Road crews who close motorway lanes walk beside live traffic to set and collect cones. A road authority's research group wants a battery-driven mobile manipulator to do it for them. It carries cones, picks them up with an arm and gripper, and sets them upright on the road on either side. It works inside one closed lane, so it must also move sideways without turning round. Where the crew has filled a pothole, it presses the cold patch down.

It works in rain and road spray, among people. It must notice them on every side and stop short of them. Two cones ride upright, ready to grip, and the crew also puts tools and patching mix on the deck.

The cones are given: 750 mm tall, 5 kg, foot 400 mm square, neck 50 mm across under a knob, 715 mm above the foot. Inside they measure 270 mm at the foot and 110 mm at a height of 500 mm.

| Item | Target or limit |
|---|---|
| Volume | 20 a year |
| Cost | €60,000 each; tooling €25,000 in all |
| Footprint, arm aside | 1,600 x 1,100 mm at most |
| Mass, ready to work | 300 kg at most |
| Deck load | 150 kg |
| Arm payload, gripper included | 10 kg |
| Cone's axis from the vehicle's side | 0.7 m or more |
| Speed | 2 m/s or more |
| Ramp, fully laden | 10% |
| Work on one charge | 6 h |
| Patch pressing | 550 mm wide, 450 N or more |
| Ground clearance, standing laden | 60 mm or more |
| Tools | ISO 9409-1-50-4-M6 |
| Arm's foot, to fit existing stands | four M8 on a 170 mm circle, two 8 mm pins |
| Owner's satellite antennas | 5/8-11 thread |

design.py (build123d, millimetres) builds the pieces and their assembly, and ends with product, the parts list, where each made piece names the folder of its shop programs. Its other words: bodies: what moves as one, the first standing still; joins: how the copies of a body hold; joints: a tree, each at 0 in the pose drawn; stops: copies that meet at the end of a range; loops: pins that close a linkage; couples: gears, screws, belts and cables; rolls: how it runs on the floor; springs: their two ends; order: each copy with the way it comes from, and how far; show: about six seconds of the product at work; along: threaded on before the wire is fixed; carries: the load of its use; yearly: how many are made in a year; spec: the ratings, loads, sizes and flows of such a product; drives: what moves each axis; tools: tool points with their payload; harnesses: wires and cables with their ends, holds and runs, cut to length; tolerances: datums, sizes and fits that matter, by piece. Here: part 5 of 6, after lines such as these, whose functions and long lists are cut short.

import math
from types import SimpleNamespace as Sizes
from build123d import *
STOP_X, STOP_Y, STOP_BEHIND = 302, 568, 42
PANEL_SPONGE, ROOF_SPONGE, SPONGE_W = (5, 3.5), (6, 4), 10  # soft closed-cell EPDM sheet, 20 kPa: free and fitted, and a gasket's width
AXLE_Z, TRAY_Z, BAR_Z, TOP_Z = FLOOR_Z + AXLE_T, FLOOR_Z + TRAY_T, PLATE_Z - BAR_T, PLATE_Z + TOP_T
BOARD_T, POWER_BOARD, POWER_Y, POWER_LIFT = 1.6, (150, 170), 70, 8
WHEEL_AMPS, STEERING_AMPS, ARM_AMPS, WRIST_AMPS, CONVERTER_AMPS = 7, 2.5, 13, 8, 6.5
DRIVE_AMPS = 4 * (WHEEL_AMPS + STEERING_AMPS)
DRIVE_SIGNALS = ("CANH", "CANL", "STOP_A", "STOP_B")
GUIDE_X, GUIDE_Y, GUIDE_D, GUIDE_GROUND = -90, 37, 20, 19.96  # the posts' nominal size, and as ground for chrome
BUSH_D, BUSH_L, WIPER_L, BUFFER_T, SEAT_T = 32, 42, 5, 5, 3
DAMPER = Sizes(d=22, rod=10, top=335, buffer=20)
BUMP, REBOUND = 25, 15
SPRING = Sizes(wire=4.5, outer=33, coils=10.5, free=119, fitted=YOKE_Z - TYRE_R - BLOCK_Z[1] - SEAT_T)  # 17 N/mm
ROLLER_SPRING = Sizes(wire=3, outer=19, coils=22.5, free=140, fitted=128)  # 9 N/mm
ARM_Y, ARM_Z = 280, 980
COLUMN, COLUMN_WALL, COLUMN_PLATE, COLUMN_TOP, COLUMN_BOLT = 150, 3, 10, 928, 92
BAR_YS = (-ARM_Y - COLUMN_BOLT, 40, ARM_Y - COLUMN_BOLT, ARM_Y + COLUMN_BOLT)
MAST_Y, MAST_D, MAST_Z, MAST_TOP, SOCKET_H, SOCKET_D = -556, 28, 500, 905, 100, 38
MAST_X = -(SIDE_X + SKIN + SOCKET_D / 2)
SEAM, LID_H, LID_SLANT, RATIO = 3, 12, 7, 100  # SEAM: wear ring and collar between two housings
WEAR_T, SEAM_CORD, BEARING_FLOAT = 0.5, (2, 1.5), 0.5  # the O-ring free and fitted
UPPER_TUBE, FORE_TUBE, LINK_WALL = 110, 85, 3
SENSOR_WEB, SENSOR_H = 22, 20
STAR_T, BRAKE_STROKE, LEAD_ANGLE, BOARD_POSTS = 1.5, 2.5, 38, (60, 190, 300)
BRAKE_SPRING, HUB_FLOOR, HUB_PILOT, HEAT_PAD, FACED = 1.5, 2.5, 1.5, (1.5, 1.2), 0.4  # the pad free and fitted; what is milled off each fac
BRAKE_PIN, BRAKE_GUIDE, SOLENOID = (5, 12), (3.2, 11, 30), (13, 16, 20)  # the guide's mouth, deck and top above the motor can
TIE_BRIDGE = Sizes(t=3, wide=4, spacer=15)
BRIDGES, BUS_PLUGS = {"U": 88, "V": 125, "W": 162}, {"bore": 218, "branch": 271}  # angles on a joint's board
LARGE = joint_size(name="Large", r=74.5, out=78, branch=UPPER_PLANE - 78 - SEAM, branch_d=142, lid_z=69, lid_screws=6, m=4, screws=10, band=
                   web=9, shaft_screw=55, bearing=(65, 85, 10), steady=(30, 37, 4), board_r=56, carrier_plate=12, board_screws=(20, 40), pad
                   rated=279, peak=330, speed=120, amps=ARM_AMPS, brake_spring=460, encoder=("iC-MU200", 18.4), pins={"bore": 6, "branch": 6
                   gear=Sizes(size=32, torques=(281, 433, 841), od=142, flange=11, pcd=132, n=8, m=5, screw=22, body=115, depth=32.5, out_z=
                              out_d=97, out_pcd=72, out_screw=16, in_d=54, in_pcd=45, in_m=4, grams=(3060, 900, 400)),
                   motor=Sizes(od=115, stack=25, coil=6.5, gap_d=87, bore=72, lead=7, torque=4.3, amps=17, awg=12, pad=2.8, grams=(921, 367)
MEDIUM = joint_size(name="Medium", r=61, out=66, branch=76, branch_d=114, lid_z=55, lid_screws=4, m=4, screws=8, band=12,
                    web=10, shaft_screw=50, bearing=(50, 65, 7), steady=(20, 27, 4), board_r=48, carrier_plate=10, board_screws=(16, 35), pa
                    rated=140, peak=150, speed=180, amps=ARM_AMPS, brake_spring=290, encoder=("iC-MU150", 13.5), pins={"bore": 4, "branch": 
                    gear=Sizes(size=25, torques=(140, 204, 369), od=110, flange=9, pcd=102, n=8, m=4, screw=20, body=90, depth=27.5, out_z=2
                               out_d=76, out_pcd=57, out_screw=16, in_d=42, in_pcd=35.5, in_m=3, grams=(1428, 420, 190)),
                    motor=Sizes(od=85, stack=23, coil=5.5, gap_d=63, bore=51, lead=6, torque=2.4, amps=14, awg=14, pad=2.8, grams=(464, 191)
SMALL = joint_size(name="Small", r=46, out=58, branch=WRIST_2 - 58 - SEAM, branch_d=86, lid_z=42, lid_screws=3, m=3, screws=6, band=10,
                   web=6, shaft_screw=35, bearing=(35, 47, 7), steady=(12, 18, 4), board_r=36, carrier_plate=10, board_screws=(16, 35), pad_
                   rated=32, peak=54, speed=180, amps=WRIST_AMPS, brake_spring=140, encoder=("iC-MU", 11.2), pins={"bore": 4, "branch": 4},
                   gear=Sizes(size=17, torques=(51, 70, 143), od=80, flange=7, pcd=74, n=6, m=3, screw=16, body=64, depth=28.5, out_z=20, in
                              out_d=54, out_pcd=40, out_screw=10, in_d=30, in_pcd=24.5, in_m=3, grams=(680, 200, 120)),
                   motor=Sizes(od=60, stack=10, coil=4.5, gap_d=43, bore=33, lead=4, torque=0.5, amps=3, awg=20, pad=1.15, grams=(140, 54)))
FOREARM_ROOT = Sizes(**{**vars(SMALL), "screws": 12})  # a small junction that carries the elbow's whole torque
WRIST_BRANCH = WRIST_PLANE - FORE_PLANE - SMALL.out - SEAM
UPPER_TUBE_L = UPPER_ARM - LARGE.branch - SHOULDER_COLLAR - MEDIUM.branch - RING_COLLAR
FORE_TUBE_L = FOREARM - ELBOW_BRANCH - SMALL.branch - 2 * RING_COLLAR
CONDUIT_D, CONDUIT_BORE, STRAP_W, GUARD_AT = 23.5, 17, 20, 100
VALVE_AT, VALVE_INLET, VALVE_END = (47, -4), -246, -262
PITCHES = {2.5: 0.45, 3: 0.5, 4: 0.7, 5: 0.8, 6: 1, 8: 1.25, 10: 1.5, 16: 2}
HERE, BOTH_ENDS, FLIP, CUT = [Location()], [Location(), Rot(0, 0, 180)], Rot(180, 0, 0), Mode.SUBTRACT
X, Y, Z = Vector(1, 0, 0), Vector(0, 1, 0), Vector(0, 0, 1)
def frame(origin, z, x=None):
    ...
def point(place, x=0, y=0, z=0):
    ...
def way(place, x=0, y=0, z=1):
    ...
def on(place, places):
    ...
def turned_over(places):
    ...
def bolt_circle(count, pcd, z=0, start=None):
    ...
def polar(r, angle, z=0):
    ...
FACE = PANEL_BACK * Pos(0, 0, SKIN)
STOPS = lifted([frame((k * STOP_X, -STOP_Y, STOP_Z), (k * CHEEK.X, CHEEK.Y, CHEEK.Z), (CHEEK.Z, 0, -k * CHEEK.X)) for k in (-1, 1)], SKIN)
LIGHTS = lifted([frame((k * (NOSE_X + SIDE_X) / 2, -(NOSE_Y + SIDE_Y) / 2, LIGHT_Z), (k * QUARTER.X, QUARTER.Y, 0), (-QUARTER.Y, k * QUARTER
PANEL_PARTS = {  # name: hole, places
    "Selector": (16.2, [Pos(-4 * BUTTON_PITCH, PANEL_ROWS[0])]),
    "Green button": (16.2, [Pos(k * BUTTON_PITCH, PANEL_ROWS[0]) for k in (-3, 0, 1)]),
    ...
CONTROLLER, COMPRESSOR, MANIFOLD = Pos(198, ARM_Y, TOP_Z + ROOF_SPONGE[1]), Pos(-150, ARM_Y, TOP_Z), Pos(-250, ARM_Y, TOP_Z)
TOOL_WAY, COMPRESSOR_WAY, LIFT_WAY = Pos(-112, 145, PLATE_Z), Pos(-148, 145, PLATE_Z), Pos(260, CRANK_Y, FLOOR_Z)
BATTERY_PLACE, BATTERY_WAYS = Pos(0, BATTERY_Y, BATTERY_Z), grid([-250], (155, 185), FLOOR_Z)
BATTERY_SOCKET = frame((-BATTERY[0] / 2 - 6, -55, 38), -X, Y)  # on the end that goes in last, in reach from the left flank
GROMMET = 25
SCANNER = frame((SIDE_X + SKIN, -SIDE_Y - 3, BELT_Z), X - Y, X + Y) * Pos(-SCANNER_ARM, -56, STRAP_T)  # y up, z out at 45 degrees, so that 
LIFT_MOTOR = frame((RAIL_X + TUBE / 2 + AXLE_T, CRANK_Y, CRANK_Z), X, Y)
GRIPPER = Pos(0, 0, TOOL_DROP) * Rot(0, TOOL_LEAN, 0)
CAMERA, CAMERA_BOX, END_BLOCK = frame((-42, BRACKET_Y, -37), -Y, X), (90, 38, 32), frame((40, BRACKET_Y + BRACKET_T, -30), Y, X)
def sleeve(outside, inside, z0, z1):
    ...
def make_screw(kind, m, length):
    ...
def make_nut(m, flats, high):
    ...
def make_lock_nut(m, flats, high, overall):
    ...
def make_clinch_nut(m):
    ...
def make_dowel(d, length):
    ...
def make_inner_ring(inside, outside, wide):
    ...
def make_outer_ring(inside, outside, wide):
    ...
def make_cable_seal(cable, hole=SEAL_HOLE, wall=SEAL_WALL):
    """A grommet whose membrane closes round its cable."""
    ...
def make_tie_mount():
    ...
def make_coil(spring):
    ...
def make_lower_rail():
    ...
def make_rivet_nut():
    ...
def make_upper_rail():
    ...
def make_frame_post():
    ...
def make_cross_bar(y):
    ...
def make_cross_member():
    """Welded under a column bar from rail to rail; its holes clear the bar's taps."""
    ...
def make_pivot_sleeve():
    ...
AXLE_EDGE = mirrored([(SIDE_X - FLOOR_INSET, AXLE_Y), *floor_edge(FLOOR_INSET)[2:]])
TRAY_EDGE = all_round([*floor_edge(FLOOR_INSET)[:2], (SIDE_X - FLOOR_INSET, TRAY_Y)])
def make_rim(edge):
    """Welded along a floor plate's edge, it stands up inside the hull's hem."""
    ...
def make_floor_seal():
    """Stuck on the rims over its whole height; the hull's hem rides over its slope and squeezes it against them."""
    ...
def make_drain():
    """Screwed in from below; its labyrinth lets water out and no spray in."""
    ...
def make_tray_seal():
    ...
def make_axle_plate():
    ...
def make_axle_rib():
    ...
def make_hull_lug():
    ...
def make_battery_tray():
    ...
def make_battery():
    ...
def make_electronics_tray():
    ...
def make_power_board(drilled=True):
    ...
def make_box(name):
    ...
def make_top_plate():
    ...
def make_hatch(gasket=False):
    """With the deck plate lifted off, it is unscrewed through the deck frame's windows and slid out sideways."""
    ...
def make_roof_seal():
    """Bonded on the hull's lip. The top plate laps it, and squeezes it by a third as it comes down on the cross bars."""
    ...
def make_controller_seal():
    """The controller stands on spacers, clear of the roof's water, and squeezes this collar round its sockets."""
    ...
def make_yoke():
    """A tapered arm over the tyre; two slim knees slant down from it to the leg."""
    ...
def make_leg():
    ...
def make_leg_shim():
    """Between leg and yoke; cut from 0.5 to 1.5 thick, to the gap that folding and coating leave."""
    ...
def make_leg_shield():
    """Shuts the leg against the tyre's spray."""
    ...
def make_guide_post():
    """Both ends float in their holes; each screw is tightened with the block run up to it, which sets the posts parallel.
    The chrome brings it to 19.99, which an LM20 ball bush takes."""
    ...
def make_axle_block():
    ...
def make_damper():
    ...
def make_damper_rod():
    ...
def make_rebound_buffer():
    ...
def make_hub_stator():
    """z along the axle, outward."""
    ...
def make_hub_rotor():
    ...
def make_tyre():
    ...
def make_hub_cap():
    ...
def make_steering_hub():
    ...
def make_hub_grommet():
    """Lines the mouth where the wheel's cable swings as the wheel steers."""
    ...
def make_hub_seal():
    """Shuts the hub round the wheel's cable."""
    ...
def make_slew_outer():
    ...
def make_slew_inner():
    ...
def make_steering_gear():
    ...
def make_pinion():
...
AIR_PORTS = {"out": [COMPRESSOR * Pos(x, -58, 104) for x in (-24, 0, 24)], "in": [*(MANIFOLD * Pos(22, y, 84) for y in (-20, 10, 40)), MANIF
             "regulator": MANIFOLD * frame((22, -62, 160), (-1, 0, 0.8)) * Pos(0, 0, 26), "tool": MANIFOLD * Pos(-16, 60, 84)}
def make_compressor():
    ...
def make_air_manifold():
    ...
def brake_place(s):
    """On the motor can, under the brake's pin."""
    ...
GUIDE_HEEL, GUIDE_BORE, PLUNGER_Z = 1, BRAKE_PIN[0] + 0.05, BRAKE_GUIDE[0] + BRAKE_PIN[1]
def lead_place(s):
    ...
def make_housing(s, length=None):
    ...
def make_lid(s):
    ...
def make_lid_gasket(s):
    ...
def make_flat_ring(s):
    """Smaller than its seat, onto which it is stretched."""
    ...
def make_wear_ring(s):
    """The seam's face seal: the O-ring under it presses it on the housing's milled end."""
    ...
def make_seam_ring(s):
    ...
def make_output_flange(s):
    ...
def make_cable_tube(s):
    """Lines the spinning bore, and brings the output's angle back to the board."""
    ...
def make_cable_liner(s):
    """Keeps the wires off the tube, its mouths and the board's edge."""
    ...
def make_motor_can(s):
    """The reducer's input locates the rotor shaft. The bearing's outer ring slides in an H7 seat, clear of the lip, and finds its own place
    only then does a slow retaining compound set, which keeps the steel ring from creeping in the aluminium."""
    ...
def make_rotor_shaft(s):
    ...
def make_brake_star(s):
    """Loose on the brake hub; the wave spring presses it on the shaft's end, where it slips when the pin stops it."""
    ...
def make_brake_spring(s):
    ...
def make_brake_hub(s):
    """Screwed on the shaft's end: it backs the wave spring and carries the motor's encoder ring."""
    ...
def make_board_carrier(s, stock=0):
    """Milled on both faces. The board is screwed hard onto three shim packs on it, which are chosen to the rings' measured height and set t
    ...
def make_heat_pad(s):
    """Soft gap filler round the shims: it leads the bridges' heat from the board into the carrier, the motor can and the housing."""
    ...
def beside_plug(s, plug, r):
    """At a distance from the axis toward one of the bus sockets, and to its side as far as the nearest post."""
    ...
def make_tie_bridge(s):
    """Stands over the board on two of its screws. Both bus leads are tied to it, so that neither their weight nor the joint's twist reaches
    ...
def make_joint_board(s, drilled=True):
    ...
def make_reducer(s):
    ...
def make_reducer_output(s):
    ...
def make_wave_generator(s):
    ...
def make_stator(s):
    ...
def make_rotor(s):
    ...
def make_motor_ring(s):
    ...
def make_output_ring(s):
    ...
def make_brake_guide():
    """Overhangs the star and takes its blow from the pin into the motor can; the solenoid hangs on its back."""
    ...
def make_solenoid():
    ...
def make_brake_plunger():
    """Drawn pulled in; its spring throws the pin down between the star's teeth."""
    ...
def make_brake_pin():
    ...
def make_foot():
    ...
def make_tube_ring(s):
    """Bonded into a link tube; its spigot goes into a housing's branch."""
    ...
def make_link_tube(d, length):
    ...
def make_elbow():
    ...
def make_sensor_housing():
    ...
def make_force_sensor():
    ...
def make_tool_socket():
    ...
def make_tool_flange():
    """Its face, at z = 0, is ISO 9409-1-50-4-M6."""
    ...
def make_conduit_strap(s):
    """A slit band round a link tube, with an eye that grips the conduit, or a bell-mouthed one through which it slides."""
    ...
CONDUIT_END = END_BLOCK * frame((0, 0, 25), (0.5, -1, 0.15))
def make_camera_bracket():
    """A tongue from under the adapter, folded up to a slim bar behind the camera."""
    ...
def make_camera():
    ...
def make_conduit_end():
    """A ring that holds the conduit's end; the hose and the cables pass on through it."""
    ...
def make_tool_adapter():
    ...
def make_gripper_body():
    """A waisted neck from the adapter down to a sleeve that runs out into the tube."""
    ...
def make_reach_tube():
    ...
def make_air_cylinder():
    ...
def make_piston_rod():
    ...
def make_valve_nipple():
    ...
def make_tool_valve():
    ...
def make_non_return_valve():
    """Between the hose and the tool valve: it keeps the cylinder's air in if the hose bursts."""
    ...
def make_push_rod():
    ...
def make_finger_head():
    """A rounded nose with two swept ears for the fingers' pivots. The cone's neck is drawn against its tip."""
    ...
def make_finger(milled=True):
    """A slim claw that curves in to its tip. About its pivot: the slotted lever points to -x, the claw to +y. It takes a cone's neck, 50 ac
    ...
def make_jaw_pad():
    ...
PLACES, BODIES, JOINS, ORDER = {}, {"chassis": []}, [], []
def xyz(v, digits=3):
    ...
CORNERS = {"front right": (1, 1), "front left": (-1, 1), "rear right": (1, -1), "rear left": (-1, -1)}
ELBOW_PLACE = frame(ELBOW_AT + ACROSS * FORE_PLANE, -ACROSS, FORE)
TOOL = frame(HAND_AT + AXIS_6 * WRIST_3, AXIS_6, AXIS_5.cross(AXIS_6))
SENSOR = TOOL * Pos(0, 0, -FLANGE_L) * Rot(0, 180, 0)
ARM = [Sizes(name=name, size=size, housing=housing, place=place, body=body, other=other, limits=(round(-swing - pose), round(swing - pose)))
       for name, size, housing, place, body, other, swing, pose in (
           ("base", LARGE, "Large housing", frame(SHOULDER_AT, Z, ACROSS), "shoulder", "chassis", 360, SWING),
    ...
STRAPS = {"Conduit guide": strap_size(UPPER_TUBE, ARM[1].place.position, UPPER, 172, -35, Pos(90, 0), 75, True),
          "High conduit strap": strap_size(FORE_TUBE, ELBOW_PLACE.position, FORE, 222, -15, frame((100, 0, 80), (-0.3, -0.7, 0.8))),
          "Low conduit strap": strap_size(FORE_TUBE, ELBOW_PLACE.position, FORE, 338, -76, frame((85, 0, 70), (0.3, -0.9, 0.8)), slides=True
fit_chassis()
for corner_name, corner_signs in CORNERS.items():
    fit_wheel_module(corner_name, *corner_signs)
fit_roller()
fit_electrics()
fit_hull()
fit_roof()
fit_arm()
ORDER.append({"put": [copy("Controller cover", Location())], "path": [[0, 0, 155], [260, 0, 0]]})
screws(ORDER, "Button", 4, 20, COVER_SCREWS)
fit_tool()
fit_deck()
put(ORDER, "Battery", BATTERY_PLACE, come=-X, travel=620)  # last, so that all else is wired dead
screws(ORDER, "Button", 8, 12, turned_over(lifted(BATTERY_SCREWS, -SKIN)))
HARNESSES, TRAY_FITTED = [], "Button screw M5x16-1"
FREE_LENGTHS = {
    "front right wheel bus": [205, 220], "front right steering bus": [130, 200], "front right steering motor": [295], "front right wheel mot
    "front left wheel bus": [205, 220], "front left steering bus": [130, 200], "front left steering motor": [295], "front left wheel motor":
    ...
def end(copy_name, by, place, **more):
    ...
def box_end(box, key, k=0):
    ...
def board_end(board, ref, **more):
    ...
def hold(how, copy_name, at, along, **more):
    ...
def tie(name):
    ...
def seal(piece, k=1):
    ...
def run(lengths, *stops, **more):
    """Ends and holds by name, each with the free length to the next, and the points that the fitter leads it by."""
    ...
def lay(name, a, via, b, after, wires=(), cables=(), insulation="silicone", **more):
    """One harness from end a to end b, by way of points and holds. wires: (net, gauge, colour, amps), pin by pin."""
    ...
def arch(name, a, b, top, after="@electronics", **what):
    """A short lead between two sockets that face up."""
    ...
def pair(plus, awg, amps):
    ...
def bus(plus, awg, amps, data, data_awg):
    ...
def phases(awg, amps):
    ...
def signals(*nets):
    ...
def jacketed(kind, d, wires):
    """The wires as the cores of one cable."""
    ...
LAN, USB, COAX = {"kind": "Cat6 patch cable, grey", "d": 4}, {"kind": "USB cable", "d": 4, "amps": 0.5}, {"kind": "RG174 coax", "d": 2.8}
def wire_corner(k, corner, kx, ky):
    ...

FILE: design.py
def wire_tray():
    board, tray = "Power board-1", "@electronics"
    ends = {"pack": end("Battery-1", "M40 2", BATTERY_PLACE * BATTERY_SOCKET, exit=xyz(Z), after="Button screw M8x12-1")}
    holds, runs, wires, lengths = {}, [], [], iter(FREE_LENGTHS.get("battery lead", ()))
    for k, (pole, place, (net, awg, colour, amps)) in enumerate(zip(("plus", "minus"), BATTERY_WAYS, pair("+48V", 6, DRIVE_AMPS + ARM_AMPS + CONVERTER_AMPS)[::-1]), 1):
        ends[pole], holds[f"h{k}"] = box_end("Contactor", pole), seal("Battery seal", k)
        runs.append(run(lengths, "pack", f"h{k}", point(place, 20, 5, 90), point(place, 120, 50, 140), Vector(ends[pole]["at"]) + (-25, -15, 70), pole))
        wires.append([net, f"pack.{k}", f"{pole}.1", f"AWG{awg} silicone {colour}", amps])
    HARNESSES.append({"name": "battery lead", "after": TRAY_FITTED, "ends": ends, "holds": holds, "runs": runs, "wires": wires, "cables": []})
    lay("switched supply", {**box_end("Contactor", "out"), "mm2": 10}, [(-45, 220, 500), (-45, 275, 575)], board_end(board, "J1", out=xyz(Y), mm2=10), tray, pair("+48V", 8, DRIVE_AMPS))
    lay("converter supply", box_end("Contactor", "aux"), [(60, 280, 555), tie("converter supply"), (143, -185, 545)], box_end("Converter", "in"), tray, pair("+48V", 16, CONVERTER_AMPS))
    lay("contactor coil", box_end("Contactor", "coil"), [(85, 325, 550), (140, 200, 470), tie("contactor coil"), (190, -230, 480), (140, -310, 560)], box_end("Safety relay", "coil"), tray,
        cables=jacketed("yellow cable", 4.6, bus("COIL", 24, 0.3, ("MIRROR1", "MIRROR2"), 24)))
    lay("drive stop", box_end("Safety relay", "drives"), [(78, -290, 585), (82, -200, 618), (50, -60, 570)], board_end(board, "J11"), tray,
        cables=jacketed("yellow twisted pair cable", 4.4, signals(*DRIVE_SIGNALS, "GND")))
    lay("CAN", box_end("Computer", "CAN"), [(-15, -50, 545), (-40, -14, 520)], board_end(board, "J2"), tray, signals("CANH", "CANL"), cover="twisted")
    for outlet, (box, amps, top) in enumerate((("Router", 0.4, 540), ("Computer", 2, 565), ("Safety relay", 2.8, 560))):
        arch(f"{box.lower()} supply", box_end("Converter", outlet), box_end(box, "24V"), top, wires=pair("+24V", 20, amps))
    arch("computer network", box_end("Computer", "LAN"), box_end("Router", 3), 585, cables=[LAN])
    arch("receiver data", box_end("Computer", "USB1"), box_end("Receiver", "USB"), 615, cables=[USB])
    arch("panel supply", box_end("Converter", 3), box_end("Panel module", "24V"), 590, TRAY_FITTED, wires=pair("+24V", 20, 0.6))
    arch("panel data", box_end("Computer", "USB2"), box_end("Panel module", "USB"), 605, TRAY_FITTED, cables=[USB])
    arch("lift supply", box_end("Safety relay", "safe"), box_end("Panel module", "safe"), 570, TRAY_FITTED, wires=pair("SAFE24V", 20, 2))
    lay("roller lift", {**box_end("Panel module", "lift"), "fitted_in_place": True}, [(152, -430, 560), (162, -340, 595), (220, -245, 570), point(LIFT_WAY, z=50), seal("Cable seal")],
        end("Lift motor-1", "lead", LIFT_MOTOR * frame((0, 74, 44), Y)), TRAY_FITTED, cables=jacketed("black cable", 6, [("LIFT+", 18, "red", 2), ("LIFT-", 18, "black", 2)]))

def wire_hull():
    for side, (k, place) in zip(("left", "right"), enumerate(STOPS, 1)):
        back = place * Pos(0, 0, -STOP_BEHIND + 8)
        lay(f"{side} stop button", end(f"Stop button-{k}", "lead", back * frame((0, 11, 0), Y, X)), [(0.6 * back.position.X, -490, 650), (0.35 * back.position.X, -400, 620)],
            box_end("Safety relay", side), "@hull", cables=jacketed("yellow cable", 3.9, signals("S11", "S12", "S21", "S22")))
    inside = {"rear": ([(200, -320, 590)], ["rear scanner network", (-40, -240, 630), (-82, -235, 570)], 2),
              "front": ([(-285, 230, 540), "front scanner", (-240, -70, 500), "front scanner, rear", (-120, -280, 560), (20, -290, 600)], [(-290, 215, 550), "front scanner network", "front scanner network, rear", (-250, -200, 540), (-150, -225, 590)], 0)}
    for k, ((name, (to_relay, to_router, port)), corner) in enumerate(zip(inside.items(), BOTH_ENDS), 1):
        network, supply = (end(f"Scanner-{k}", plug, corner * SCANNER * place * Pos(0, 0, 4)) for plug, place in zip(("M8 4", "M8 8"), SCANNER_PLUGS))
        ends = {"supply": supply, "network": network, "relay": {**box_end("Safety relay", name), "fitted_in_place": True}, "router": {**box_end("Router", port), "fitted_in_place": True}}
        at, lengths = lambda *points: [point(corner, *p) for p in points], iter(FREE_LENGTHS.get(f"{name} scanner", ()))
        holds = {"supply seal": seal("Cable seal", 2 * k + 1), "network seal": seal("Cable seal", 2 * k),
                 **{key: {"at": xyz(point(corner, 410, y, 558)), "along": xyz(way(corner, 0, 1, 0))} for key, y in (("meet", -525), ("part", -465))}}
        runs = [run(lengths, "supply", *at((385, -600, 570)), "meet"), run(lengths, "network", *at((395, -590, 582)), "meet"), run(lengths, "meet", "part", cover="ties"),
                run(lengths, "part", *at((414, -400, 545), (408, -345, 526)), "supply seal", *at((325, -312, 545)), *to_relay, "relay"),
                run(lengths, "part", *at((420, -400, 560), (420, -325, 535)), "network seal", *at((320, -288, 550)), *to_router, "router")]
        holds.update({stop: tie(stop) for stop in to_relay + to_router if isinstance(stop, str)})
        cores = signals("+24V", "GND", "OSSD1", "OSSD2", "FIELD_A1", "FIELD_A2", "FIELD_B1", "FIELD_B2")
        cables = [{"from": "supply", "to": "relay", **jacketed("grey cable", 6, cores)[0]}, {"from": "network", "to": "router", "kind": "Cat5e industrial Ethernet cable, green", "d": 6}]
        HARNESSES.append({"name": f"{name} scanner", "after": f"@{name} scanner", "ends": ends, "holds": holds, "runs": runs, "wires": [], "cables": cables})
    lay("satellite aerial", end("Antenna base-1", "lead", Pos(MAST_X, MAST_Y, MAST_TOP + 22) * FLIP),
        [(MAST_X, MAST_Y, 800), (MAST_X, MAST_Y, MAST_Z), (MAST_X, MAST_Y + 25, 474), (-400, -420, 480), (-404, -350, 524), seal("Aerial seal", 2), (-300, -300, 550), (-170, -320, 560)],
        {**box_end("Receiver", "aerial"), "fitted_in_place": True}, "Antenna base-1", cables=[COAX])
    lay("heading aerial", end("Heading antenna-1", "lead", HELIX * Pos(0, 0, 17) * FLIP),
        [point(POST, z=60), point(POST, z=-36), point(POST, -18, 4, -52), tie("heading aerial, skirt"), (402, 400, 526), (400, 345, 522), seal("Aerial seal"), (330, 322, 590), (250, 250, 650),
         *map(tie, ("heading aerial, right", "heading aerial, middle", "heading aerial, left")), (-115, -300, 600)],
        {**box_end("Receiver", "heading"), "fitted_in_place": True}, "Heading antenna-1", cables=[COAX])

    wired = [(f"{name}-{k}", FACE * place * Pos(0, 0, -BEHIND) * FLIP) for name, (_, places) in PANEL_PARTS.items() for k, place in enumerate(places, 1) if name != "Blanking cap"]
    wired += [(f"Light strip-{k}", place * Pos(0, 0, -6) * FLIP) for k, place in enumerate(LIGHTS, 1)]
    backs = dict(wired)
    lay("radio aerial", end("Radio dome-1", "lead", backs.pop("Radio dome-1")), [(-5, -480, 575), (-25, -320, 565)], box_end("Router", "aerial"), "@hull", cables=[COAX])
    lay("charging lead", end("Charge port-1", "lead", backs.pop("Charge port-1")), [(60, -520, 570), (-10, -420, 540), tie("charging lead, axle"), (-160, -360, 480), tie("charging lead, rear"), tie("charging lead, front"), (-75, 330, 550)],
        box_end("Contactor", "charge"), "@hull", pair("+48V", 16, 10))
    lay("main switch", end("Main switch-1", "lead", backs.pop("Main switch-1")), [(140, -440, 610), *map(tie, ("main switch, rear", "main switch, front", "main switch, across")), (20, 320, 610)],
        box_end("Contactor", "remote"), "@hull", cables=jacketed("grey cable", 3.5, signals("ON", "GND")))
    lay("voltmeter", end("Voltmeter-1", "lead", backs.pop("Voltmeter-1")), [(128, -470, 585), (118, -390, 630), (118, -290, 615)], box_end("Converter", "meter"), "@hull",
        cables=jacketed("grey cable", 3.5, signals("METER", "GND")))
    for k, (name, back) in enumerate(sorted(backs.items(), key=lambda item: item[1].position.X)):
        module = box_end("Panel module", k)
        via = [(0.7 * back.position.X, -560, 540)] if "Light" in name else [(back.position + Vector(module["at"])) / 2 + (0, 10, 5)]
        nets = ("+5V", "GND", "D+", "D-") if "Data" in name else ("+24V", "GND", "IN") if "button" in name else ("+24V", "IO")
        lay(name.lower().replace("-", " "), end(name, "lead", back), via, module, "@hull", cables=jacketed("grey twisted cable", 3.9 if len(nets) > 3 else 3.5, signals(*nets)))


def wire_roof():
    under = lambda plug, y: end("Arm controller-1", plug, CONTROLLER * Pos(52, y) * FLIP, after="Arm controller-1")
    lay("arm supply", box_end("Contactor", "arm"), [(60, 330, 595), (205, 262, 625)], under("XT60", -30), "@hull", pair("ARM", 14, ARM_AMPS))
    lay("arm stop", box_end("Safety relay", "arm"), [(130, -280, 600), tie("arm stop, rear"), tie("arm stop, front"), (235, 245, 635)], under("Micro-Fit 2x2", 0), "@hull",
        cables=jacketed("yellow cable", 3.9, signals("STOP1", "STOP1_BACK", "STOP2", "STOP2_BACK")))
    lay("arm network", box_end("Router", 1), [(-100, -190, 630), tie("arm network, rear"), tie("arm network, front"), (200, 290, 630)], under("RJ45", 30), "@hull", cables=[LAN])
    lay("compressor supply", {**box_end("Converter", 4), "fitted_in_place": True}, [(90, -200, 600), tie("compressor supply"), (-90, 115, 650), point(COMPRESSOR_WAY, z=-50), seal("Cable seal", 6), point(COMPRESSOR_WAY, 0, 14, 42)],
        end("Compressor-1", "lead", COMPRESSOR * frame((0, -78, 50), -Y)), "Compressor-1", cables=jacketed("black cable", 6, pair("+24V", 18, 4)))
    # Air: line 1 from the tank to the manifold, the regulator line on to its 6 bar gallery and the tool's hose. Line 2 vents the pump's head for starting; line 3 feeds the pressure switch.
    hose = [{"kind": "PU hose 8x6, blue", "d": 8}]
    for k, (source, inlet) in enumerate(zip(AIR_PORTS["out"], AIR_PORTS["in"]), 1):
        arch(f"air line {k}", end("Compressor-1", "fitting", source), end("Air manifold-1", "fitting", inlet), 845 + 22 * k, "Air manifold-1", cables=hose)
    lay("regulator line", end("Air manifold-1", "fitting", AIR_PORTS["regulator"]), [point(MANIFOLD, x, -62, z) for x, z in ((-45, 195), (-92, 160), (-75, 112))],
        end("Air manifold-1", "fitting", AIR_PORTS["in"][3]), "Air manifold-1", cables=hose)


def wire_arm():
    """Each lead is laid up as one twisted bundle of fine-stranded wire, and tied to the bridge beside each of its plugs; between the ties it takes the joint's twist."""
    def bridge_tie(j, place, along, plug):
        spot = j.place * place * Pos(0, 0, j.size.tie_z + (3.8 if j.size.pins[plug] == 6 else 2.6))
        return hold("tie", j.bridge, spot.position, way(spot, *along))

    def bore_way(j):
        s = j.size
        return [bridge_tie(j, polar(s.tie_r, BUS_PLUGS["bore"]), -X, "bore"), point(j.place, z=s.board_z), point(j.place, z=s.seat), point(j.place, z=s.face - s.web + 2)]

    def branch_way(j):
        s = j.size
        side = -max(17, 0.44 * s.board_r)
        return [bridge_tie(j, beside_plug(s, "branch", s.plug_r - 5), Y - X, "branch"), point(j.place, s.can_r - 4, side, s.board_z + 2), point(j.place, s.can_r + 6, 0.9 * side, 14)]

    bore_end = lambda j: board_end(j.board, "J1", fitted_in_place=True)
    branch_end_of = lambda j: board_end(j.board, "J2", fitted_in_place=True)
    base, shoulder, elbow, wrist_1, wrist_2, wrist_3 = ARM
    plus, minus, *data = bus("+48V", 18, ARM_AMPS / 2, "AB", 22)
    heavy, fused = [plus, plus, minus, minus, *data], bus("WRIST>+48V", 18, WRIST_AMPS, "AB", 22)
    port = Vector(0, ARM_Y, TOP_Z + COLUMN_PORT)
    lay("base bus", end("Arm controller-1", "Mini-Fit 2x3", CONTROLLER * frame((-70, 0, COLUMN_PORT - ROOF_SPONGE[1]), -X)), [seal("Grommet"), port + (15, 0, 25), port + Z * 120, *bore_way(base)[::-1]],
        bore_end(base), "@base joint", heavy, cover="twisted")
    lay("shoulder bus", branch_end_of(base), branch_way(base) + bore_way(shoulder)[::-1], bore_end(shoulder), "@shoulder joint", heavy, cover="twisted")
    lay("elbow bus", branch_end_of(shoulder), [*branch_way(shoulder), point(shoulder.place, 150), point(elbow.place, 150), *branch_way(elbow)[::-1]], branch_end_of(elbow), "@elbow joint", heavy, cover="twisted")
    lay("wrist 1 bus", bore_end(elbow), [*bore_way(elbow), point(ELBOW_PLACE, 15, 0, -15), point(ELBOW_PLACE, 120), point(wrist_1.place, 120), *branch_way(wrist_1)[::-1]],
        branch_end_of(wrist_1), "@wrist 1 joint", fused, insulation="PTFE flex", cover="twisted")
    for inner, outer in ((wrist_1, wrist_2), (wrist_2, wrist_3)):
        lay(f"{outer.name} bus", bore_end(inner), bore_way(inner) + branch_way(outer)[::-1], branch_end_of(outer), f"@{outer.name} joint",
            bus("+48V", 18, WRIST_AMPS, "AB", 22), insulation="PTFE flex", cover="twisted")
    lay("sensor bus", bore_end(wrist_3), bore_way(wrist_3), end("Force sensor-1", "lead", SENSOR * Pos(0, 0, -SENSOR_WEB)), "@sensing flange", bus("+48V", 22, 0.5, "AB", 22), cover="twisted")
    for j in ARM:
        s, after = j.size, f"@{j.name} joint"
        above = lambda r, angle, z: (j.place * polar(r, angle, s.board_z + z)).position
        outlets = on(j.place * lead_place(s), bolt_circle(3, s.motor.lead / 2, s.can_top + 1))
        for k, (wire, outlet, angle) in enumerate(zip(phases(s.motor.awg, s.motor.amps), outlets, BRIDGES.values())):
            rise = (2.2 + 0.4 * k) * s.motor.lead
            lay(f"{j.name} motor {wire[0]}", end(j.stator, "lead", outlet), [above(s.pad_r - 2, a, rise) for a in (LEAD_ANGLE + 18, angle - 12)], board_end(j.board, f"J{4 + k}"), after, [wire], insulation="PTFE")
        lay(f"{j.name} brake", end(j.solenoid, "lead", j.place * brake_place(s) * frame((-SOLENOID[0] / 2, 0, PLUNGER_Z + 17), -X, Y)), [], board_end(j.board, "J3"), after, signals("+48V", "BRAKE"))


def wire_tool():
    """The camera's cable, the valve's cable and the air hose run unbroken from their sources to the tool, along the arm in one conduit.
    Its three loops are cut for the joints' whole travel; the last draws its slack through the low strap's eye."""
    valve, lengths = TOOL * GRIPPER * Pos(*VALVE_AT), iter(FREE_LENGTHS.get("dress pack", ()))
    at = lambda *points: [point(TOOL, *p) for p in points]
    ends = {"computer": box_end("Computer", "USB3"), "camera": end("Depth camera-1", "USB-C", TOOL * CAMERA * frame((CAMERA_BOX[0] / 2, 0, CAMERA_BOX[2] / 2), X)),
            "module": {**box_end("Panel module", "valve"), "fitted_in_place": True}, "coil": end("Tool valve-1", "lead", valve * frame((0, 12, -160), Y)),
            "manifold": end("Air manifold-1", "fitting", AIR_PORTS["tool"]), "valve": end("Non-return valve-1", "fitting", valve * frame((0, 6, VALVE_END + 6), Y))}
    ring, high, low = (s.place * s.eye for s in STRAPS.values())
    holds = {"roof": seal("Tool seal"), "foot": hold("by", "Conduit foot-1", CLAMP_EYE.position + (0, ARM_Y, TOP_Z), way(CLAMP_EYE)),
             "sleeve": {"at": xyz(point(TOOL_WAY, z=32)), "along": xyz(Z)},
             "guide": hold("by", "Conduit guide-1", point(ring, z=GUARD_AT), way(ring)), "high": hold("by", "High conduit strap-1", high.position, way(high)),
             "end": hold("by", "Conduit end-1", point(TOOL * CONDUIT_END, z=8), way(TOOL * CONDUIT_END))}
    coiled = lambda turn: (HANK.x - HANK.pitch * turn, HANK.y + HANK.half_wide * math.sin(math.tau * turn), HANK.z + HANK.half_high * math.cos(math.tau * turn))
    spare = [coiled(k / 8) if k % 8 else f"turn {k // 8 + 1}" for k in range(-2, 8 * HANK.turns - 4)]
    holds.update({f"turn {k + 1}": hold("tie", "Conduit foot-1", coiled(k), Y) for k in range(HANK.turns)})
    holds.update({name: tie(f"valve lead, {name}") for name in ("rear", "front")})
    runs = [run(lengths, "computer", (-70, -55, 610), (-108, 90, 630), "roof"),
            run(lengths, "module", (-75, -430, 575), "rear", "front", (-125, 80, 655), "roof"),
            run(lengths, "roof", "sleeve"),
            run(lengths, "sleeve", (-108, 160, 810), (-108, 235, 890), *spare, (-185, 290, 928), (-195, 245, 900), (-212, 240, 905), "foot", cover="conduit 10"),
            run(lengths, "manifold", (-255, 315, 850), (-225, 255, 880), "foot"),
            run(lengths, "foot", (-220, 310, 990), (-215, 410, 975), (-160, 535, 985), (-45, 560, 1085), (35, 420, 1205), (85, 285, 1270), ring.position,
                "guide", (215, 400, 1500), (265, 430, 1565), (315, 470, 1625), (355, 560, 1680), (365, 675, 1695), (360, 760, 1680), (355, 840, 1650),
                "high", *(point(low, z=z) for z in (-25, 0, 25)),
                (220, 1165, 1310), (160, 1280, 1350), (80, 1365, 1420), (110, 1615, 1340), (360, 1670, 1375), (420, 1545, 1325), (480, 1445, 1260), "end", cover=f"conduit {CONDUIT_BORE}"),
            run(lengths, "end", *at((35, 112, -58), (55, 90, -62), (70, 72, -48)), "camera"),
            run(lengths, "end", *at((0, 108, -45), (-45, 98, -20), (-70, 55, 5)), "coil"),
            run(lengths, "end", *at((10, 128, -56), (-20, 148, -62), (-70, 135, -62), (-130, 85, -54)), "valve")]
    cables = [{"from": "computer", "to": "camera", "kind": "black active USB 3 robot cable with a redriver in each plug and AWG20 supply cores", "d": 5, "amps": 0.6},
              {"from": "module", "to": "coil", **jacketed("black robot cable", 3.5, signals("VALVE", "GND"))[0]},
              {"from": "manifold", "to": "valve", "kind": "PU hose 4x2.5, white", "d": 4}]
    HARNESSES.append({"name": "dress pack", "after": "@gripper", "ends": ends, "holds": holds, "runs": runs, "wires": [], "cables": cables})


for corner_number, (corner_name, corner_signs) in enumerate(CORNERS.items()):
    wire_corner(corner_number, corner_name, *corner_signs)
wire_tray()
wire_hull()
wire_roof()
wire_arm()
wire_tool()


# ---------------------------------------------------------------- pieces
STEEL, HIGH_YIELD, SHAFT_STEEL, ALLOY, SHEET, CASTING = "mild steel S235", "structural steel S355", "steel C45", "aluminium 6061-T6", "aluminium 5052-H32", "aluminium A356"
BLACK, RED, GREY, BLUE, DARK, BARE, ANODISED = "#24282f paint", "#a3202c paint", "#6f747a paint", "#72b2dc plastic", "#22252b plastic", "aluminium", "#24262b anodised"
ROLLER_BEARING = "sealed ball bearing 6004-2RS, 20 x 42 x 12"
STRUT = "hydraulic damper 22 x 10, stroke 50, 1 N s/mm, with bump buffer"
LIFT_UNIT = "self-locking gear motor 24 V 40 W, 80 N m stalled, 50 N m rated, keyed shaft 20, with limit switches"
SCANNER_UNIT = "outdoor safety laser scanner 24 V 4 W, 275 degrees, four protective fields to 4 m, chosen by two pairs of inputs, two OSSD outputs, Ethernet"
SOLENOID_UNIT = "pull solenoid 20 x 16 x 13, 192 ohm, stroke 2.5, return spring 0.4 N: 1.5 N on 48 V for 0.1 s, holds 2 N on 0.75 W"


def made(name, material, finish):
    return {"folder": name.lower().replace(" ", "_"), "material": material, "finish": finish}


def bought(what, finish, grams, threads=(), **more):
    return {"bought": what, "finish": finish, "grams": grams, **({"threads": threads} if threads else {}), **more}


def holes(m, depth, places, pitch=None):
    return [{"male": False, "d": m, "pitch": pitch or PITCHES[m], "from": xyz(p.position), "to": xyz(point(p, z=-depth))} for p in places]


def studs(m, length, pitch, place=Location()):
    return [{**thread, "male": True} for thread in holes(m, length, [place], pitch)]


def joint_units(s):
    g, m = s.gear, s.motor
    reducer = (f"high-torque strain wave reducer, hollow unit {g.size} with {g.n}-bolt flange, {RATIO} to 1, crossed roller output bearing, "
               "{} N m continuous, {} peak, {} momentary".format(*g.torques))
    motor = f"frameless torque motor {m.od} x {m.stack}, bore {m.bore}, {m.torque} N m continuous at {m.amps} A, {s.speed * RATIO // 6} rpm at 48 V"
    units = {"reducer": bought(reducer, "steel", g.grams[0]),
             "reducer output": bought(reducer, "steel", g.grams[1], holes(g.m, 2 * g.m, turned_over(bolt_circle(g.n, g.out_pcd, s.face)))),
             "wave generator": bought(reducer, "steel", g.grams[2], holes(g.in_m, 6.6, bolt_circle(3, g.in_pcd, s.inlet))),
             "stator": bought(motor, "copper", m.grams[0]), "rotor": bought(motor, "nickel", m.grams[1]),
             "seam O-ring": {"bought": f"ORING {g.od}x{SEAM_CORD[0]}", "material": "rubber EPDM"},  # 50 Shore
             "brake spring": bought(f"nested wave spring washer {2 * s.hub_r + 3} x {2 * s.hub_r + 8}, free height 3, {s.brake_spring} N at {BRAKE_SPRING}", "steel", s.hub_r // 6),
             "motor encoder ring": bought(f"multipole magnetic encoder ring {2 * s.ring_r}, poles of 2 mm", "#3a3028 plastic", s.ring_r // 3),
             "output encoder ring": bought(f"two-track nonius magnetic encoder ring for {s.encoder[0]}, bore {s.tube_d}", "#3a3028 plastic", 6)}
    for name, (inside, outside, wide) in (("bearing", s.bearing), ("steady", s.steady)):
        bearing = f"thin section ball bearing {inside} x {outside} x {wide}"
        units[f"{name} outer ring"], units[f"{name} inner ring"] = bought(bearing, "steel", round(outside * wide ** 2 / 110)), bought(bearing, "steel", round(inside * wide ** 2 / 130))
    return {f"{s.name} {piece}": unit for piece, unit in units.items()}


def copies(piece, shape):
    return [place * shape for place in PLACES[piece]]


if __name__ == "__main__":
    assembly = Compound(children=[
        *copies("Axle plate", make_axle_plate()),  # Axle plate
        *copies("Axle rim", make_rim(AXLE_EDGE)),  # Axle rim
        *copies("Lower rail", make_lower_rail()),  # Lower rail
        *copies("Axle rib", make_axle_rib()),  # Axle rib
        *copies("Frame post", make_frame_post()),  # Frame post
        *copies("Upper rail", make_upper_rail()),  # Upper rail
        *copies("Deck bar", make_cross_bar(BAR_YS[0])),  # Deck bar
        *copies("Cross member", make_cross_member()),  # Cross member
        *copies("Column bar", make_cross_bar(BAR_YS[2])),  # Column bar
        *copies("Hull lug", make_hull_lug()),  # Hull lug
        *copies("Battery tray", make_battery_tray()),  # Battery tray
        *copies("Hanger post", make_hanger_post()),  # Hanger post
        *copies("Motor hanger", make_motor_hanger()),  # Motor hanger
        *copies("Pivot sleeve", make_pivot_sleeve()),  # Pivot sleeve
        *copies("Rivet nut", make_rivet_nut()),  # Rivet nut
        *copies("Dowel 5x12", make_dowel(5, 12)),  # Dowel 5x12
        *copies("Steering bearing outer ring", make_slew_outer()),  # Steering bearing outer ring
        *copies("Steering bearing inner ring", make_slew_inner()),  # Steering bearing inner ring
        *copies("Steering gear", make_steering_gear()),  # Steering gear
        *copies("Steering servo", make_steering_servo()),  # Steering servo
        *copies("Steering servo shaft", make_servo_shaft()),  # Steering servo shaft
        *copies("Steering pinion", make_pinion()),  # Steering pinion
        *copies("Servo mount", make_servo_mount()),  # Servo mount
        *copies("Leg", make_leg()),  # Leg
        *copies("Weld nut M8", make_nut(8, 14, 6.5)),  # Weld nut M8
        *copies("Axle block", make_axle_block()),  # Axle block
        *copies("Guide bush", sleeve(BUSH_D - 0.03, GUIDE_D, -BUSH_L - WIPER_L, -WIPER_L)),  # Guide bush
        *copies("Guide wiper", sleeve(BUSH_D + 0.04, GUIDE_D, -WIPER_L, 0)),  # Guide wiper
        *copies("Damper", make_damper()),  # Damper
        *copies("Damper rod", make_damper_rod()),  # Damper rod
        *copies("Bump buffer", sleeve(DAMPER.d, DAMPER.rod, DAMPER.top + BUMP, DAMPER.top + BUMP + DAMPER.buffer)),  # Bump buffer
        *copies("Guide post", make_guide_post()),  # Guide post
        *copies("Spring washer", sleeve(37, 21, 0, SEAT_T)),  # Spring washer
        *copies("Wheel spring", make_coil(SPRING)),  # Wheel spring
        *copies("Rebound buffer", make_rebound_buffer()),  # Rebound buffer
        *copies("Yoke", make_yoke()),  # Yoke
        *copies("Leg shim", make_leg_shim()),  # Leg shim
        *copies("Leg shield", make_leg_shield()),  # Leg shield
        *copies("Steering hub", make_steering_hub()),  # Steering hub
        *copies("Hub grommet", make_hub_grommet()),  # Hub grommet
        *copies("Hub seal", make_hub_seal()),  # Hub seal
        *copies("Hub motor stator", make_hub_stator()),  # Hub motor stator
        *copies("Hub motor rotor", make_hub_rotor()),  # Hub motor rotor
        *copies("Tyre", make_tyre()),  # Tyre
        *copies("Hub cap", make_hub_cap()),  # Hub cap
        *copies("Axle washer", sleeve(30, 17, 0, 3)),  # Axle washer
        *copies("Axle nut", make_nut(16, 24, 8)),  # Axle nut
        *copies("Roller drum", make_roller_drum()),  # Roller drum
        *copies("Roller end", make_roller_end()),  # Roller end
        *copies("Roller axle", make_roller_axle()),  # Roller axle
        *copies("Roller bearing outer ring", make_outer_ring(20, 42, 12)),  # Roller bearing outer ring
        *copies("Roller bearing inner ring", make_inner_ring(20, 42, 12)),  # Roller bearing inner ring
        *copies("Bearing cap", make_bearing_cap()),  # Bearing cap
        *copies("Roller spacer", make_roller_spacer()),  # Roller spacer
        *copies("Lift motor", make_lift_motor()),  # Lift motor
        *copies("Lift motor shaft", make_lift_shaft()),  # Lift motor shaft
        *copies("Crank", make_crank()),  # Crank
        *copies("Crank boss", make_crank_boss()),  # Crank boss
        *copies("Shaft cap", make_shaft_cap()),  # Shaft cap
        *copies("Crank pin", make_dowel(12, 24)),  # Crank pin
        *copies("Pivot bush", make_pivot_bush()),  # Pivot bush
        *copies("Pivot rod", make_pivot_rod()),  # Pivot rod
        *copies("Pivot spacer", make_pivot_spacer()),  # Pivot spacer
        *copies("Roller lever", make_roller_lever()),  # Roller lever
        *copies("Torque tube", make_torque_tube()),  # Torque tube
        *copies("Torque flange", make_torque_flange()),  # Torque flange
        *copies("Lever pin", make_dowel(6, 40)),  # Lever pin
        *copies("Spring seat", make_spring_seat()),  # Spring seat
        *copies("Roller spring", make_coil(ROLLER_SPRING)),  # Roller spring
        *copies("Lever cover", make_lever_cover()),  # Lever cover
        *copies("Large washer", sleeve(30, 6.4, 0, 2)),  # Large washer
        *copies("Battery", make_battery()),  # Battery
        *copies("Tray seal", make_tray_seal()),  # Tray seal
        *copies("Electronics tray", make_electronics_tray()),  # Electronics tray
        *copies("Tray rim", make_rim(TRAY_EDGE[:6])),  # Tray rim
        *copies("Battery seal", make_cable_seal(7.2)),  # Battery seal
        *copies("Cable seal", make_cable_seal(6)),  # Cable seal
        *copies("Tie mount", make_tie_mount()),  # Tie mount
        *copies("Motor drive", make_box("Motor drive")),  # Motor drive
        *copies("Contactor", make_box("Contactor")),  # Contactor
        *copies("Computer", make_box("Computer")),  # Computer
        *copies("Converter", make_box("Converter")),  # Converter
        *copies("Router", make_box("Router")),  # Router
        *copies("Receiver", make_box("Receiver")),  # Receiver
        *copies("Safety relay", make_box("Safety relay")),  # Safety relay
        *copies("Panel module", make_box("Panel module")),  # Panel module
        *copies("Board spacer", sleeve(6, 3.2, 0, POWER_LIFT)),  # Board spacer
        *copies("Power board", make_power_board()),  # Power board
        *copies("Floor seal", make_floor_seal()),  # Floor seal
        *copies("Drain", make_drain()),  # Drain
        *copies("Lug pad", make_lug_pad()),  # Lug pad
        *copies("Rear nose", make_nose(True)),  # Rear nose
        *copies("Shoulder panel", make_shoulder_panel()),  # Shoulder panel
        *copies("Front nose", make_nose(False)),  # Front nose
        *copies("Right skirt", make_skirt(True)),  # Right skirt
        *copies("Sill", make_sill()),  # Sill
        *copies("Left skirt", make_skirt(False)),  # Left skirt
        *copies("Clinch nut M4", make_clinch_nut(4)),  # Clinch nut M4
        *copies("Roof trim", make_roof_trim()),  # Roof trim
        *copies("Clinch nut M5", make_clinch_nut(5)),  # Clinch nut M5
        *copies("Side grip", make_side_grip()),  # Side grip
        *copies("Blind seal", make_cable_seal(0)),  # Blind seal
        *copies("Aerial seal", make_cable_seal(2.8)),  # Aerial seal
        *copies("Light strip", make_light_strip()),  # Light strip
        *copies("Hole plug", make_hole_plug()),  # Hole plug
        *copies("Stop legend", sleeve(56, 22.3, 0, 1)),  # Stop legend
        *copies("Stop button", make_stop_button()),  # Stop button
        *copies("Ring nut M22", make_nut(22, 26, 4)),  # Ring nut M22
        *copies("Mast socket", make_mast_socket()),  # Mast socket
        *copies("Mast collar", make_mast_collar()),  # Mast collar
        *copies("Mast doubler", make_mast_doubler()),  # Mast doubler
        *copies("Washer M6", sleeve(12, 6.4, 0, 1.6)),  # Washer M6
        *copies("Panel gasket", make_panel_gasket()),  # Panel gasket
        *copies("Panel spacer", sleeve(8, 4.3, 0, PANEL_SPONGE[1])),  # Panel spacer
        *copies("Front cover", make_front_cover()),  # Front cover
        *copies("Panel frame", make_panel_frame()),  # Panel frame
        *copies("Control panel", make_control_panel()),  # Control panel
        *copies("Selector", make_panel_part("Selector")),  # Selector
        *copies("Ring nut M16", make_nut(16, 20, 4)),  # Ring nut M16
        *copies("Green button", make_panel_part("Green button")),  # Green button
        *copies("Blue button", make_panel_part("Blue button")),  # Blue button
        *copies("Amber button", make_panel_part("Amber button")),  # Amber button
        *copies("Key switch", make_panel_part("Key switch")),  # Key switch
        *copies("Blanking cap", make_panel_part("Blanking cap")),  # Blanking cap
        *copies("Data port", make_panel_part("Data port")),  # Data port
        *copies("Ring nut M24", make_nut(24, 28, 4)),  # Ring nut M24
        *copies("Charge port", make_panel_part("Charge port")),  # Charge port
        *copies("Voltmeter", make_panel_part("Voltmeter")),  # Voltmeter
        *copies("Main switch", make_panel_part("Main switch")),  # Main switch
        *copies("Lamp", make_panel_part("Lamp")),  # Lamp
        *copies("Ring nut M8", make_nut(8, 12, 4)),  # Ring nut M8
        *copies("Radio dome", make_panel_part("Radio dome")),  # Radio dome
        *copies("Mast", make_mast()),  # Mast
        *copies("Antenna stud", make_antenna_stud()),  # Antenna stud
        *copies("Antenna base", make_antenna_base()),  # Antenna base
        *copies("Antenna radome", make_radome()),  # Antenna radome
        *copies("Scanner bracket", make_scanner_bracket()),  # Scanner bracket
        *copies("Scanner guard", make_scanner_guard()),  # Scanner guard
        *copies("Scanner", make_scanner_half(False)),  # Scanner
        *copies("Scanner optics", make_scanner_half(True)),  # Scanner optics
        *copies("Spur plate", make_spur_plate()),  # Spur plate
        *copies("Spur", make_spur()),  # Spur
        *copies("Post foot", make_post_foot()),  # Post foot
        *copies("Front post", make_front_post()),  # Front post
        *copies("Heading antenna", make_heading_antenna()),  # Heading antenna
        *copies("Top plate", make_top_plate()),  # Top plate

        *copies("Roof seal", make_roof_seal()),  # Roof seal
        *copies("Hatch gasket", make_hatch(gasket=True)),  # Hatch gasket
        *copies("Hatch", make_hatch()),  # Hatch
        *copies("Column foot", make_column_foot()),  # Column foot
        *copies("Column", make_column()),  # Column
        *copies("Column head", make_column_head()),  # Column head
        *copies("Tool seal", make_cable_seal(7.4)),  # Tool seal
        *copies("Grommet", make_cable_seal(6.5, GROMMET, COLUMN_WALL)),  # Grommet
        *copies("Riser", make_riser()),  # Riser
        *copies("Foot pin", make_dowel(8, 18)),  # Foot pin
        *copies("Foot", make_foot()),  # Foot
        *copies("Controller seal", make_controller_seal()),  # Controller seal
        *copies("Controller spacer", sleeve(14, 6.4, 0, ROOF_SPONGE[1])),  # Controller spacer
        *copies("Arm controller", make_arm_controller()),  # Arm controller
        *copies("Compressor", make_compressor()),  # Compressor
        *copies("Air manifold", make_air_manifold()),  # Air manifold
        *copies("Conduit foot", make_conduit_foot()),  # Conduit foot
        *copies("Large rotor shaft", make_rotor_shaft(LARGE)),  # Large rotor shaft
        *copies("Large rotor", make_rotor(LARGE)),  # Large rotor
        *copies("Large steady outer ring", make_outer_ring(*LARGE.steady)),  # Large steady outer ring
        *copies("Large steady inner ring", make_inner_ring(*LARGE.steady)),  # Large steady inner ring
        *copies("Large output flange", make_output_flange(LARGE)),  # Large output flange
        *copies("Large cable tube", make_cable_tube(LARGE)),  # Large cable tube
        *copies("Large cable liner", make_cable_liner(LARGE)),  # Large cable liner
        *copies("Large wear ring", make_wear_ring(LARGE)),  # Large wear ring
        *copies("Large seam O-ring", make_seam_ring(LARGE)),  # Large seam O-ring
        *copies("Large motor can", make_motor_can(LARGE)),  # Large motor can
        *copies("Large bearing outer ring", make_outer_ring(*LARGE.bearing)),  # Large bearing outer ring
        *copies("Large bearing inner ring", make_inner_ring(*LARGE.bearing)),  # Large bearing inner ring
        *copies("Large stator", make_stator(LARGE)),  # Large stator
        *copies("Large reducer", make_reducer(LARGE)),  # Large reducer
        *copies("Large reducer output", make_reducer_output(LARGE)),  # Large reducer output
        *copies("Large wave generator", make_wave_generator(LARGE)),  # Large wave generator
        *copies("Large brake star", make_brake_star(LARGE)),  # Large brake star
        *copies("Large brake spring", make_brake_spring(LARGE)),  # Large brake spring
        *copies("Large brake hub", make_brake_hub(LARGE)),  # Large brake hub
        *copies("Large motor encoder ring", make_motor_ring(LARGE)),  # Large motor encoder ring
        *copies("Brake solenoid", make_solenoid()),  # Brake solenoid
        *copies("Brake plunger", make_brake_plunger()),  # Brake plunger
        *copies("Brake pin", make_brake_pin()),  # Brake pin
        *copies("Brake guide", make_brake_guide()),  # Brake guide
        *copies("Large housing", make_housing(LARGE)),  # Large housing
        *copies("Large output encoder ring", make_output_ring(LARGE)),  # Large output encoder ring
        *copies("Large board carrier", make_board_carrier(LARGE)),  # Large board carrier
        *copies("Large heat pad", make_heat_pad(LARGE)),  # Large heat pad
        *copies("Board shim", sleeve(6, 3.1, 0, HEAT_PAD[1])),  # Board shim
        *copies("Large joint board", make_joint_board(LARGE)),  # Large joint board
        *copies("Bridge spacer", sleeve(6, 3.2, 0, TIE_BRIDGE.spacer)),  # Bridge spacer
        *copies("Large tie bridge", make_tie_bridge(LARGE)),  # Large tie bridge
        *copies("Large flat ring", make_flat_ring(LARGE)),  # Large flat ring
        *copies("Medium rotor shaft", make_rotor_shaft(MEDIUM)),  # Medium rotor shaft
        *copies("Medium rotor", make_rotor(MEDIUM)),  # Medium rotor
        *copies("Medium steady outer ring", make_outer_ring(*MEDIUM.steady)),  # Medium steady outer ring
        *copies("Medium steady inner ring", make_inner_ring(*MEDIUM.steady)),  # Medium steady inner ring
        *copies("Medium output flange", make_output_flange(MEDIUM)),  # Medium output flange
        *copies("Dowel 4x12", make_dowel(4, 12)),  # Dowel 4x12
        *copies("Medium cable tube", make_cable_tube(MEDIUM)),  # Medium cable tube
        *copies("Medium cable liner", make_cable_liner(MEDIUM)),  # Medium cable liner
        *copies("Medium wear ring", make_wear_ring(MEDIUM)),  # Medium wear ring
        *copies("Medium seam O-ring", make_seam_ring(MEDIUM)),  # Medium seam O-ring
        *copies("Medium motor can", make_motor_can(MEDIUM)),  # Medium motor can
        *copies("Medium bearing outer ring", make_outer_ring(*MEDIUM.bearing)),  # Medium bearing outer ring
        *copies("Medium bearing inner ring", make_inner_ring(*MEDIUM.bearing)),  # Medium bearing inner ring
        *copies("Medium stator", make_stator(MEDIUM)),  # Medium stator
        *copies("Medium reducer", make_reducer(MEDIUM)),  # Medium reducer
        *copies("Medium reducer output", make_reducer_output(MEDIUM)),  # Medium reducer output
        *copies("Medium wave generator", make_wave_generator(MEDIUM)),  # Medium wave generator
        *copies("Medium brake star", make_brake_star(MEDIUM)),  # Medium brake star
        *copies("Medium brake spring", make_brake_spring(MEDIUM)),  # Medium brake spring
        *copies("Medium brake hub", make_brake_hub(MEDIUM)),  # Medium brake hub
        *copies("Medium motor encoder ring", make_motor_ring(MEDIUM)),  # Medium motor encoder ring
        *copies("Medium housing", make_housing(MEDIUM)),  # Medium housing
        *copies("Medium output encoder ring", make_output_ring(MEDIUM)),  # Medium output encoder ring
        *copies("Medium board carrier", make_board_carrier(MEDIUM)),  # Medium board carrier
        *copies("Medium heat pad", make_heat_pad(MEDIUM)),  # Medium heat pad
        *copies("Medium joint board", make_joint_board(MEDIUM)),  # Medium joint board
        *copies("Medium tie bridge", make_tie_bridge(MEDIUM)),  # Medium tie bridge
        *copies("Upper arm tube", make_link_tube(UPPER_TUBE, UPPER_TUBE_L)),  # Upper arm tube
        *copies("Conduit guide", make_conduit_strap(STRAPS["Conduit guide"])),  # Conduit guide
        *copies("Lock nut M4", make_lock_nut(4, 7, 3.2, 5)),  # Lock nut M4
        *copies("Shoulder ring", make_tube_ring(LARGE)),  # Shoulder ring
        *copies("Dowel 3x8", make_dowel(3, 8)),  # Dowel 3x8
        *copies("Elbow ring", make_tube_ring(MEDIUM)),  # Elbow ring
        *copies("Medium flat ring", make_flat_ring(MEDIUM)),  # Medium flat ring
        *copies("Small rotor shaft", make_rotor_shaft(SMALL)),  # Small rotor shaft
        *copies("Small rotor", make_rotor(SMALL)),  # Small rotor
        *copies("Small steady outer ring", make_outer_ring(*SMALL.steady)),  # Small steady outer ring
        *copies("Small steady inner ring", make_inner_ring(*SMALL.steady)),  # Small steady inner ring
        *copies("Small output flange", make_output_flange(SMALL)),  # Small output flange
        *copies("Small cable tube", make_cable_tube(SMALL)),  # Small cable tube
        *copies("Small cable liner", make_cable_liner(SMALL)),  # Small cable liner
        *copies("Small wear ring", make_wear_ring(SMALL)),  # Small wear ring
        *copies("Small seam O-ring", make_seam_ring(SMALL)),  # Small seam O-ring
        *copies("Small motor can", make_motor_can(SMALL)),  # Small motor can
        *copies("Small bearing outer ring", make_outer_ring(*SMALL.bearing)),  # Small bearing outer ring
        *copies("Small bearing inner ring", make_inner_ring(*SMALL.bearing)),  # Small bearing inner ring
        *copies("Small stator", make_stator(SMALL)),  # Small stator
        *copies("Small reducer", make_reducer(SMALL)),  # Small reducer
        *copies("Small reducer output", make_reducer_output(SMALL)),  # Small reducer output
        *copies("Small wave generator", make_wave_generator(SMALL)),  # Small wave generator
        *copies("Small brake star", make_brake_star(SMALL)),  # Small brake star
        *copies("Small brake spring", make_brake_spring(SMALL)),  # Small brake spring
        *copies("Small brake hub", make_brake_hub(SMALL)),  # Small brake hub
        *copies("Small motor encoder ring", make_motor_ring(SMALL)),  # Small motor encoder ring
        *copies("Small housing", make_housing(SMALL)),  # Small housing
        *copies("Small output encoder ring", make_output_ring(SMALL)),  # Small output encoder ring
        *copies("Small board carrier", make_board_carrier(SMALL)),  # Small board carrier
        *copies("Small heat pad", make_heat_pad(SMALL)),  # Small heat pad
        *copies("Small joint board", make_joint_board(SMALL)),  # Small joint board
        *copies("Small tie bridge", make_tie_bridge(SMALL)),  # Small tie bridge
        *copies("Elbow", make_elbow()),  # Elbow
        *copies("Forearm tube", make_link_tube(FORE_TUBE, FORE_TUBE_L)),  # Forearm tube
        *copies("High conduit strap", make_conduit_strap(STRAPS["High conduit strap"])),  # High conduit strap
        *copies("Low conduit strap", make_conduit_strap(STRAPS["Low conduit strap"])),  # Low conduit strap
        *copies("Forearm root ring", make_tube_ring(FOREARM_ROOT)),  # Forearm root ring
        *copies("Forearm ring", make_tube_ring(SMALL)),  # Forearm ring
        *copies("Small flat ring", make_flat_ring(SMALL)),  # Small flat ring
        *copies("Long small housing", make_housing(SMALL, WRIST_BRANCH)),  # Long small housing
        *copies("Sensor housing", make_sensor_housing()),  # Sensor housing
        *copies("Force sensor", make_force_sensor()),  # Force sensor
        *copies("Tool socket", make_tool_socket()),  # Tool socket
        *copies("Tool flange", make_tool_flange()),  # Tool flange
        *copies("Large lid gasket", make_lid_gasket(LARGE)),  # Large lid gasket
        *copies("Large lid", make_lid(LARGE)),  # Large lid
        *copies("Medium lid gasket", make_lid_gasket(MEDIUM)),  # Medium lid gasket
        *copies("Medium lid", make_lid(MEDIUM)),  # Medium lid
        *copies("Small lid gasket", make_lid_gasket(SMALL)),  # Small lid gasket
        *copies("Small lid", make_lid(SMALL)),  # Small lid
        *copies("Controller cover", make_controller_cover()),  # Controller cover
        *copies("Tool adapter", make_tool_adapter()),  # Tool adapter
        *copies("Tool pin", make_dowel(6, 14)),  # Tool pin
        *copies("Camera bracket", make_camera_bracket()),  # Camera bracket
        *copies("Depth camera", make_camera()),  # Depth camera
        *copies("Conduit end", make_conduit_end()),  # Conduit end
        *copies("Insert M3", sleeve(4, 3, -6, 0)),  # Insert M3
        *copies("Air cylinder", make_air_cylinder()),  # Air cylinder
        *copies("Piston rod", make_piston_rod()),  # Piston rod
        *copies("Push rod", make_push_rod()),  # Push rod
        *copies("Valve nipple", make_valve_nipple()),  # Valve nipple
        *copies("Tool valve", make_tool_valve()),  # Tool valve
        *copies("Non-return valve", make_non_return_valve()),  # Non-return valve
        *copies("Gripper body", make_gripper_body()),  # Gripper body
        *copies("Reach tube", make_reach_tube()),  # Reach tube
        *copies("Finger head", make_finger_head()),  # Finger head
        *copies("Finger", make_finger()),  # Finger
        *copies("Jaw pad", make_jaw_pad()),  # Jaw pad
        *copies("Lock nut M5", make_lock_nut(5, 8, 4.7, 6.2)),  # Lock nut M5
        *copies("Cross pin", make_dowel(5, 18)),  # Cross pin
        *copies("Deck post", make_deck_post()),  # Deck post
        *copies("Sub plate", make_sub_plate()),  # Sub plate
        *copies("Deck frame", make_deck_frame()),  # Deck frame
        *copies("Rail post", make_rail_post()),  # Rail post
        *copies("Cross rail", make_cross_rail()),  # Cross rail
        *copies("Tube plug", make_tube_plug()),  # Tube plug
        *copies("Deck pad", make_deck_pad()),  # Deck pad
        *copies("Deck plate", make_deck_plate()),  # Deck plate
        *copies("Cross fin", make_fin(True)),  # Cross fin
        *copies("Long fin", make_fin(False)),  # Long fin
        *copies("Tack weld", make_tack()),  # Tack weld
        *copies("Handle", make_handle()),  # Handle
        *copies("Button screw M3x10", make_screw("Button", 3, 10)),  # Button screw M3x10
        *copies("Button screw M3x8", make_screw("Button", 3, 8)),  # Button screw M3x8
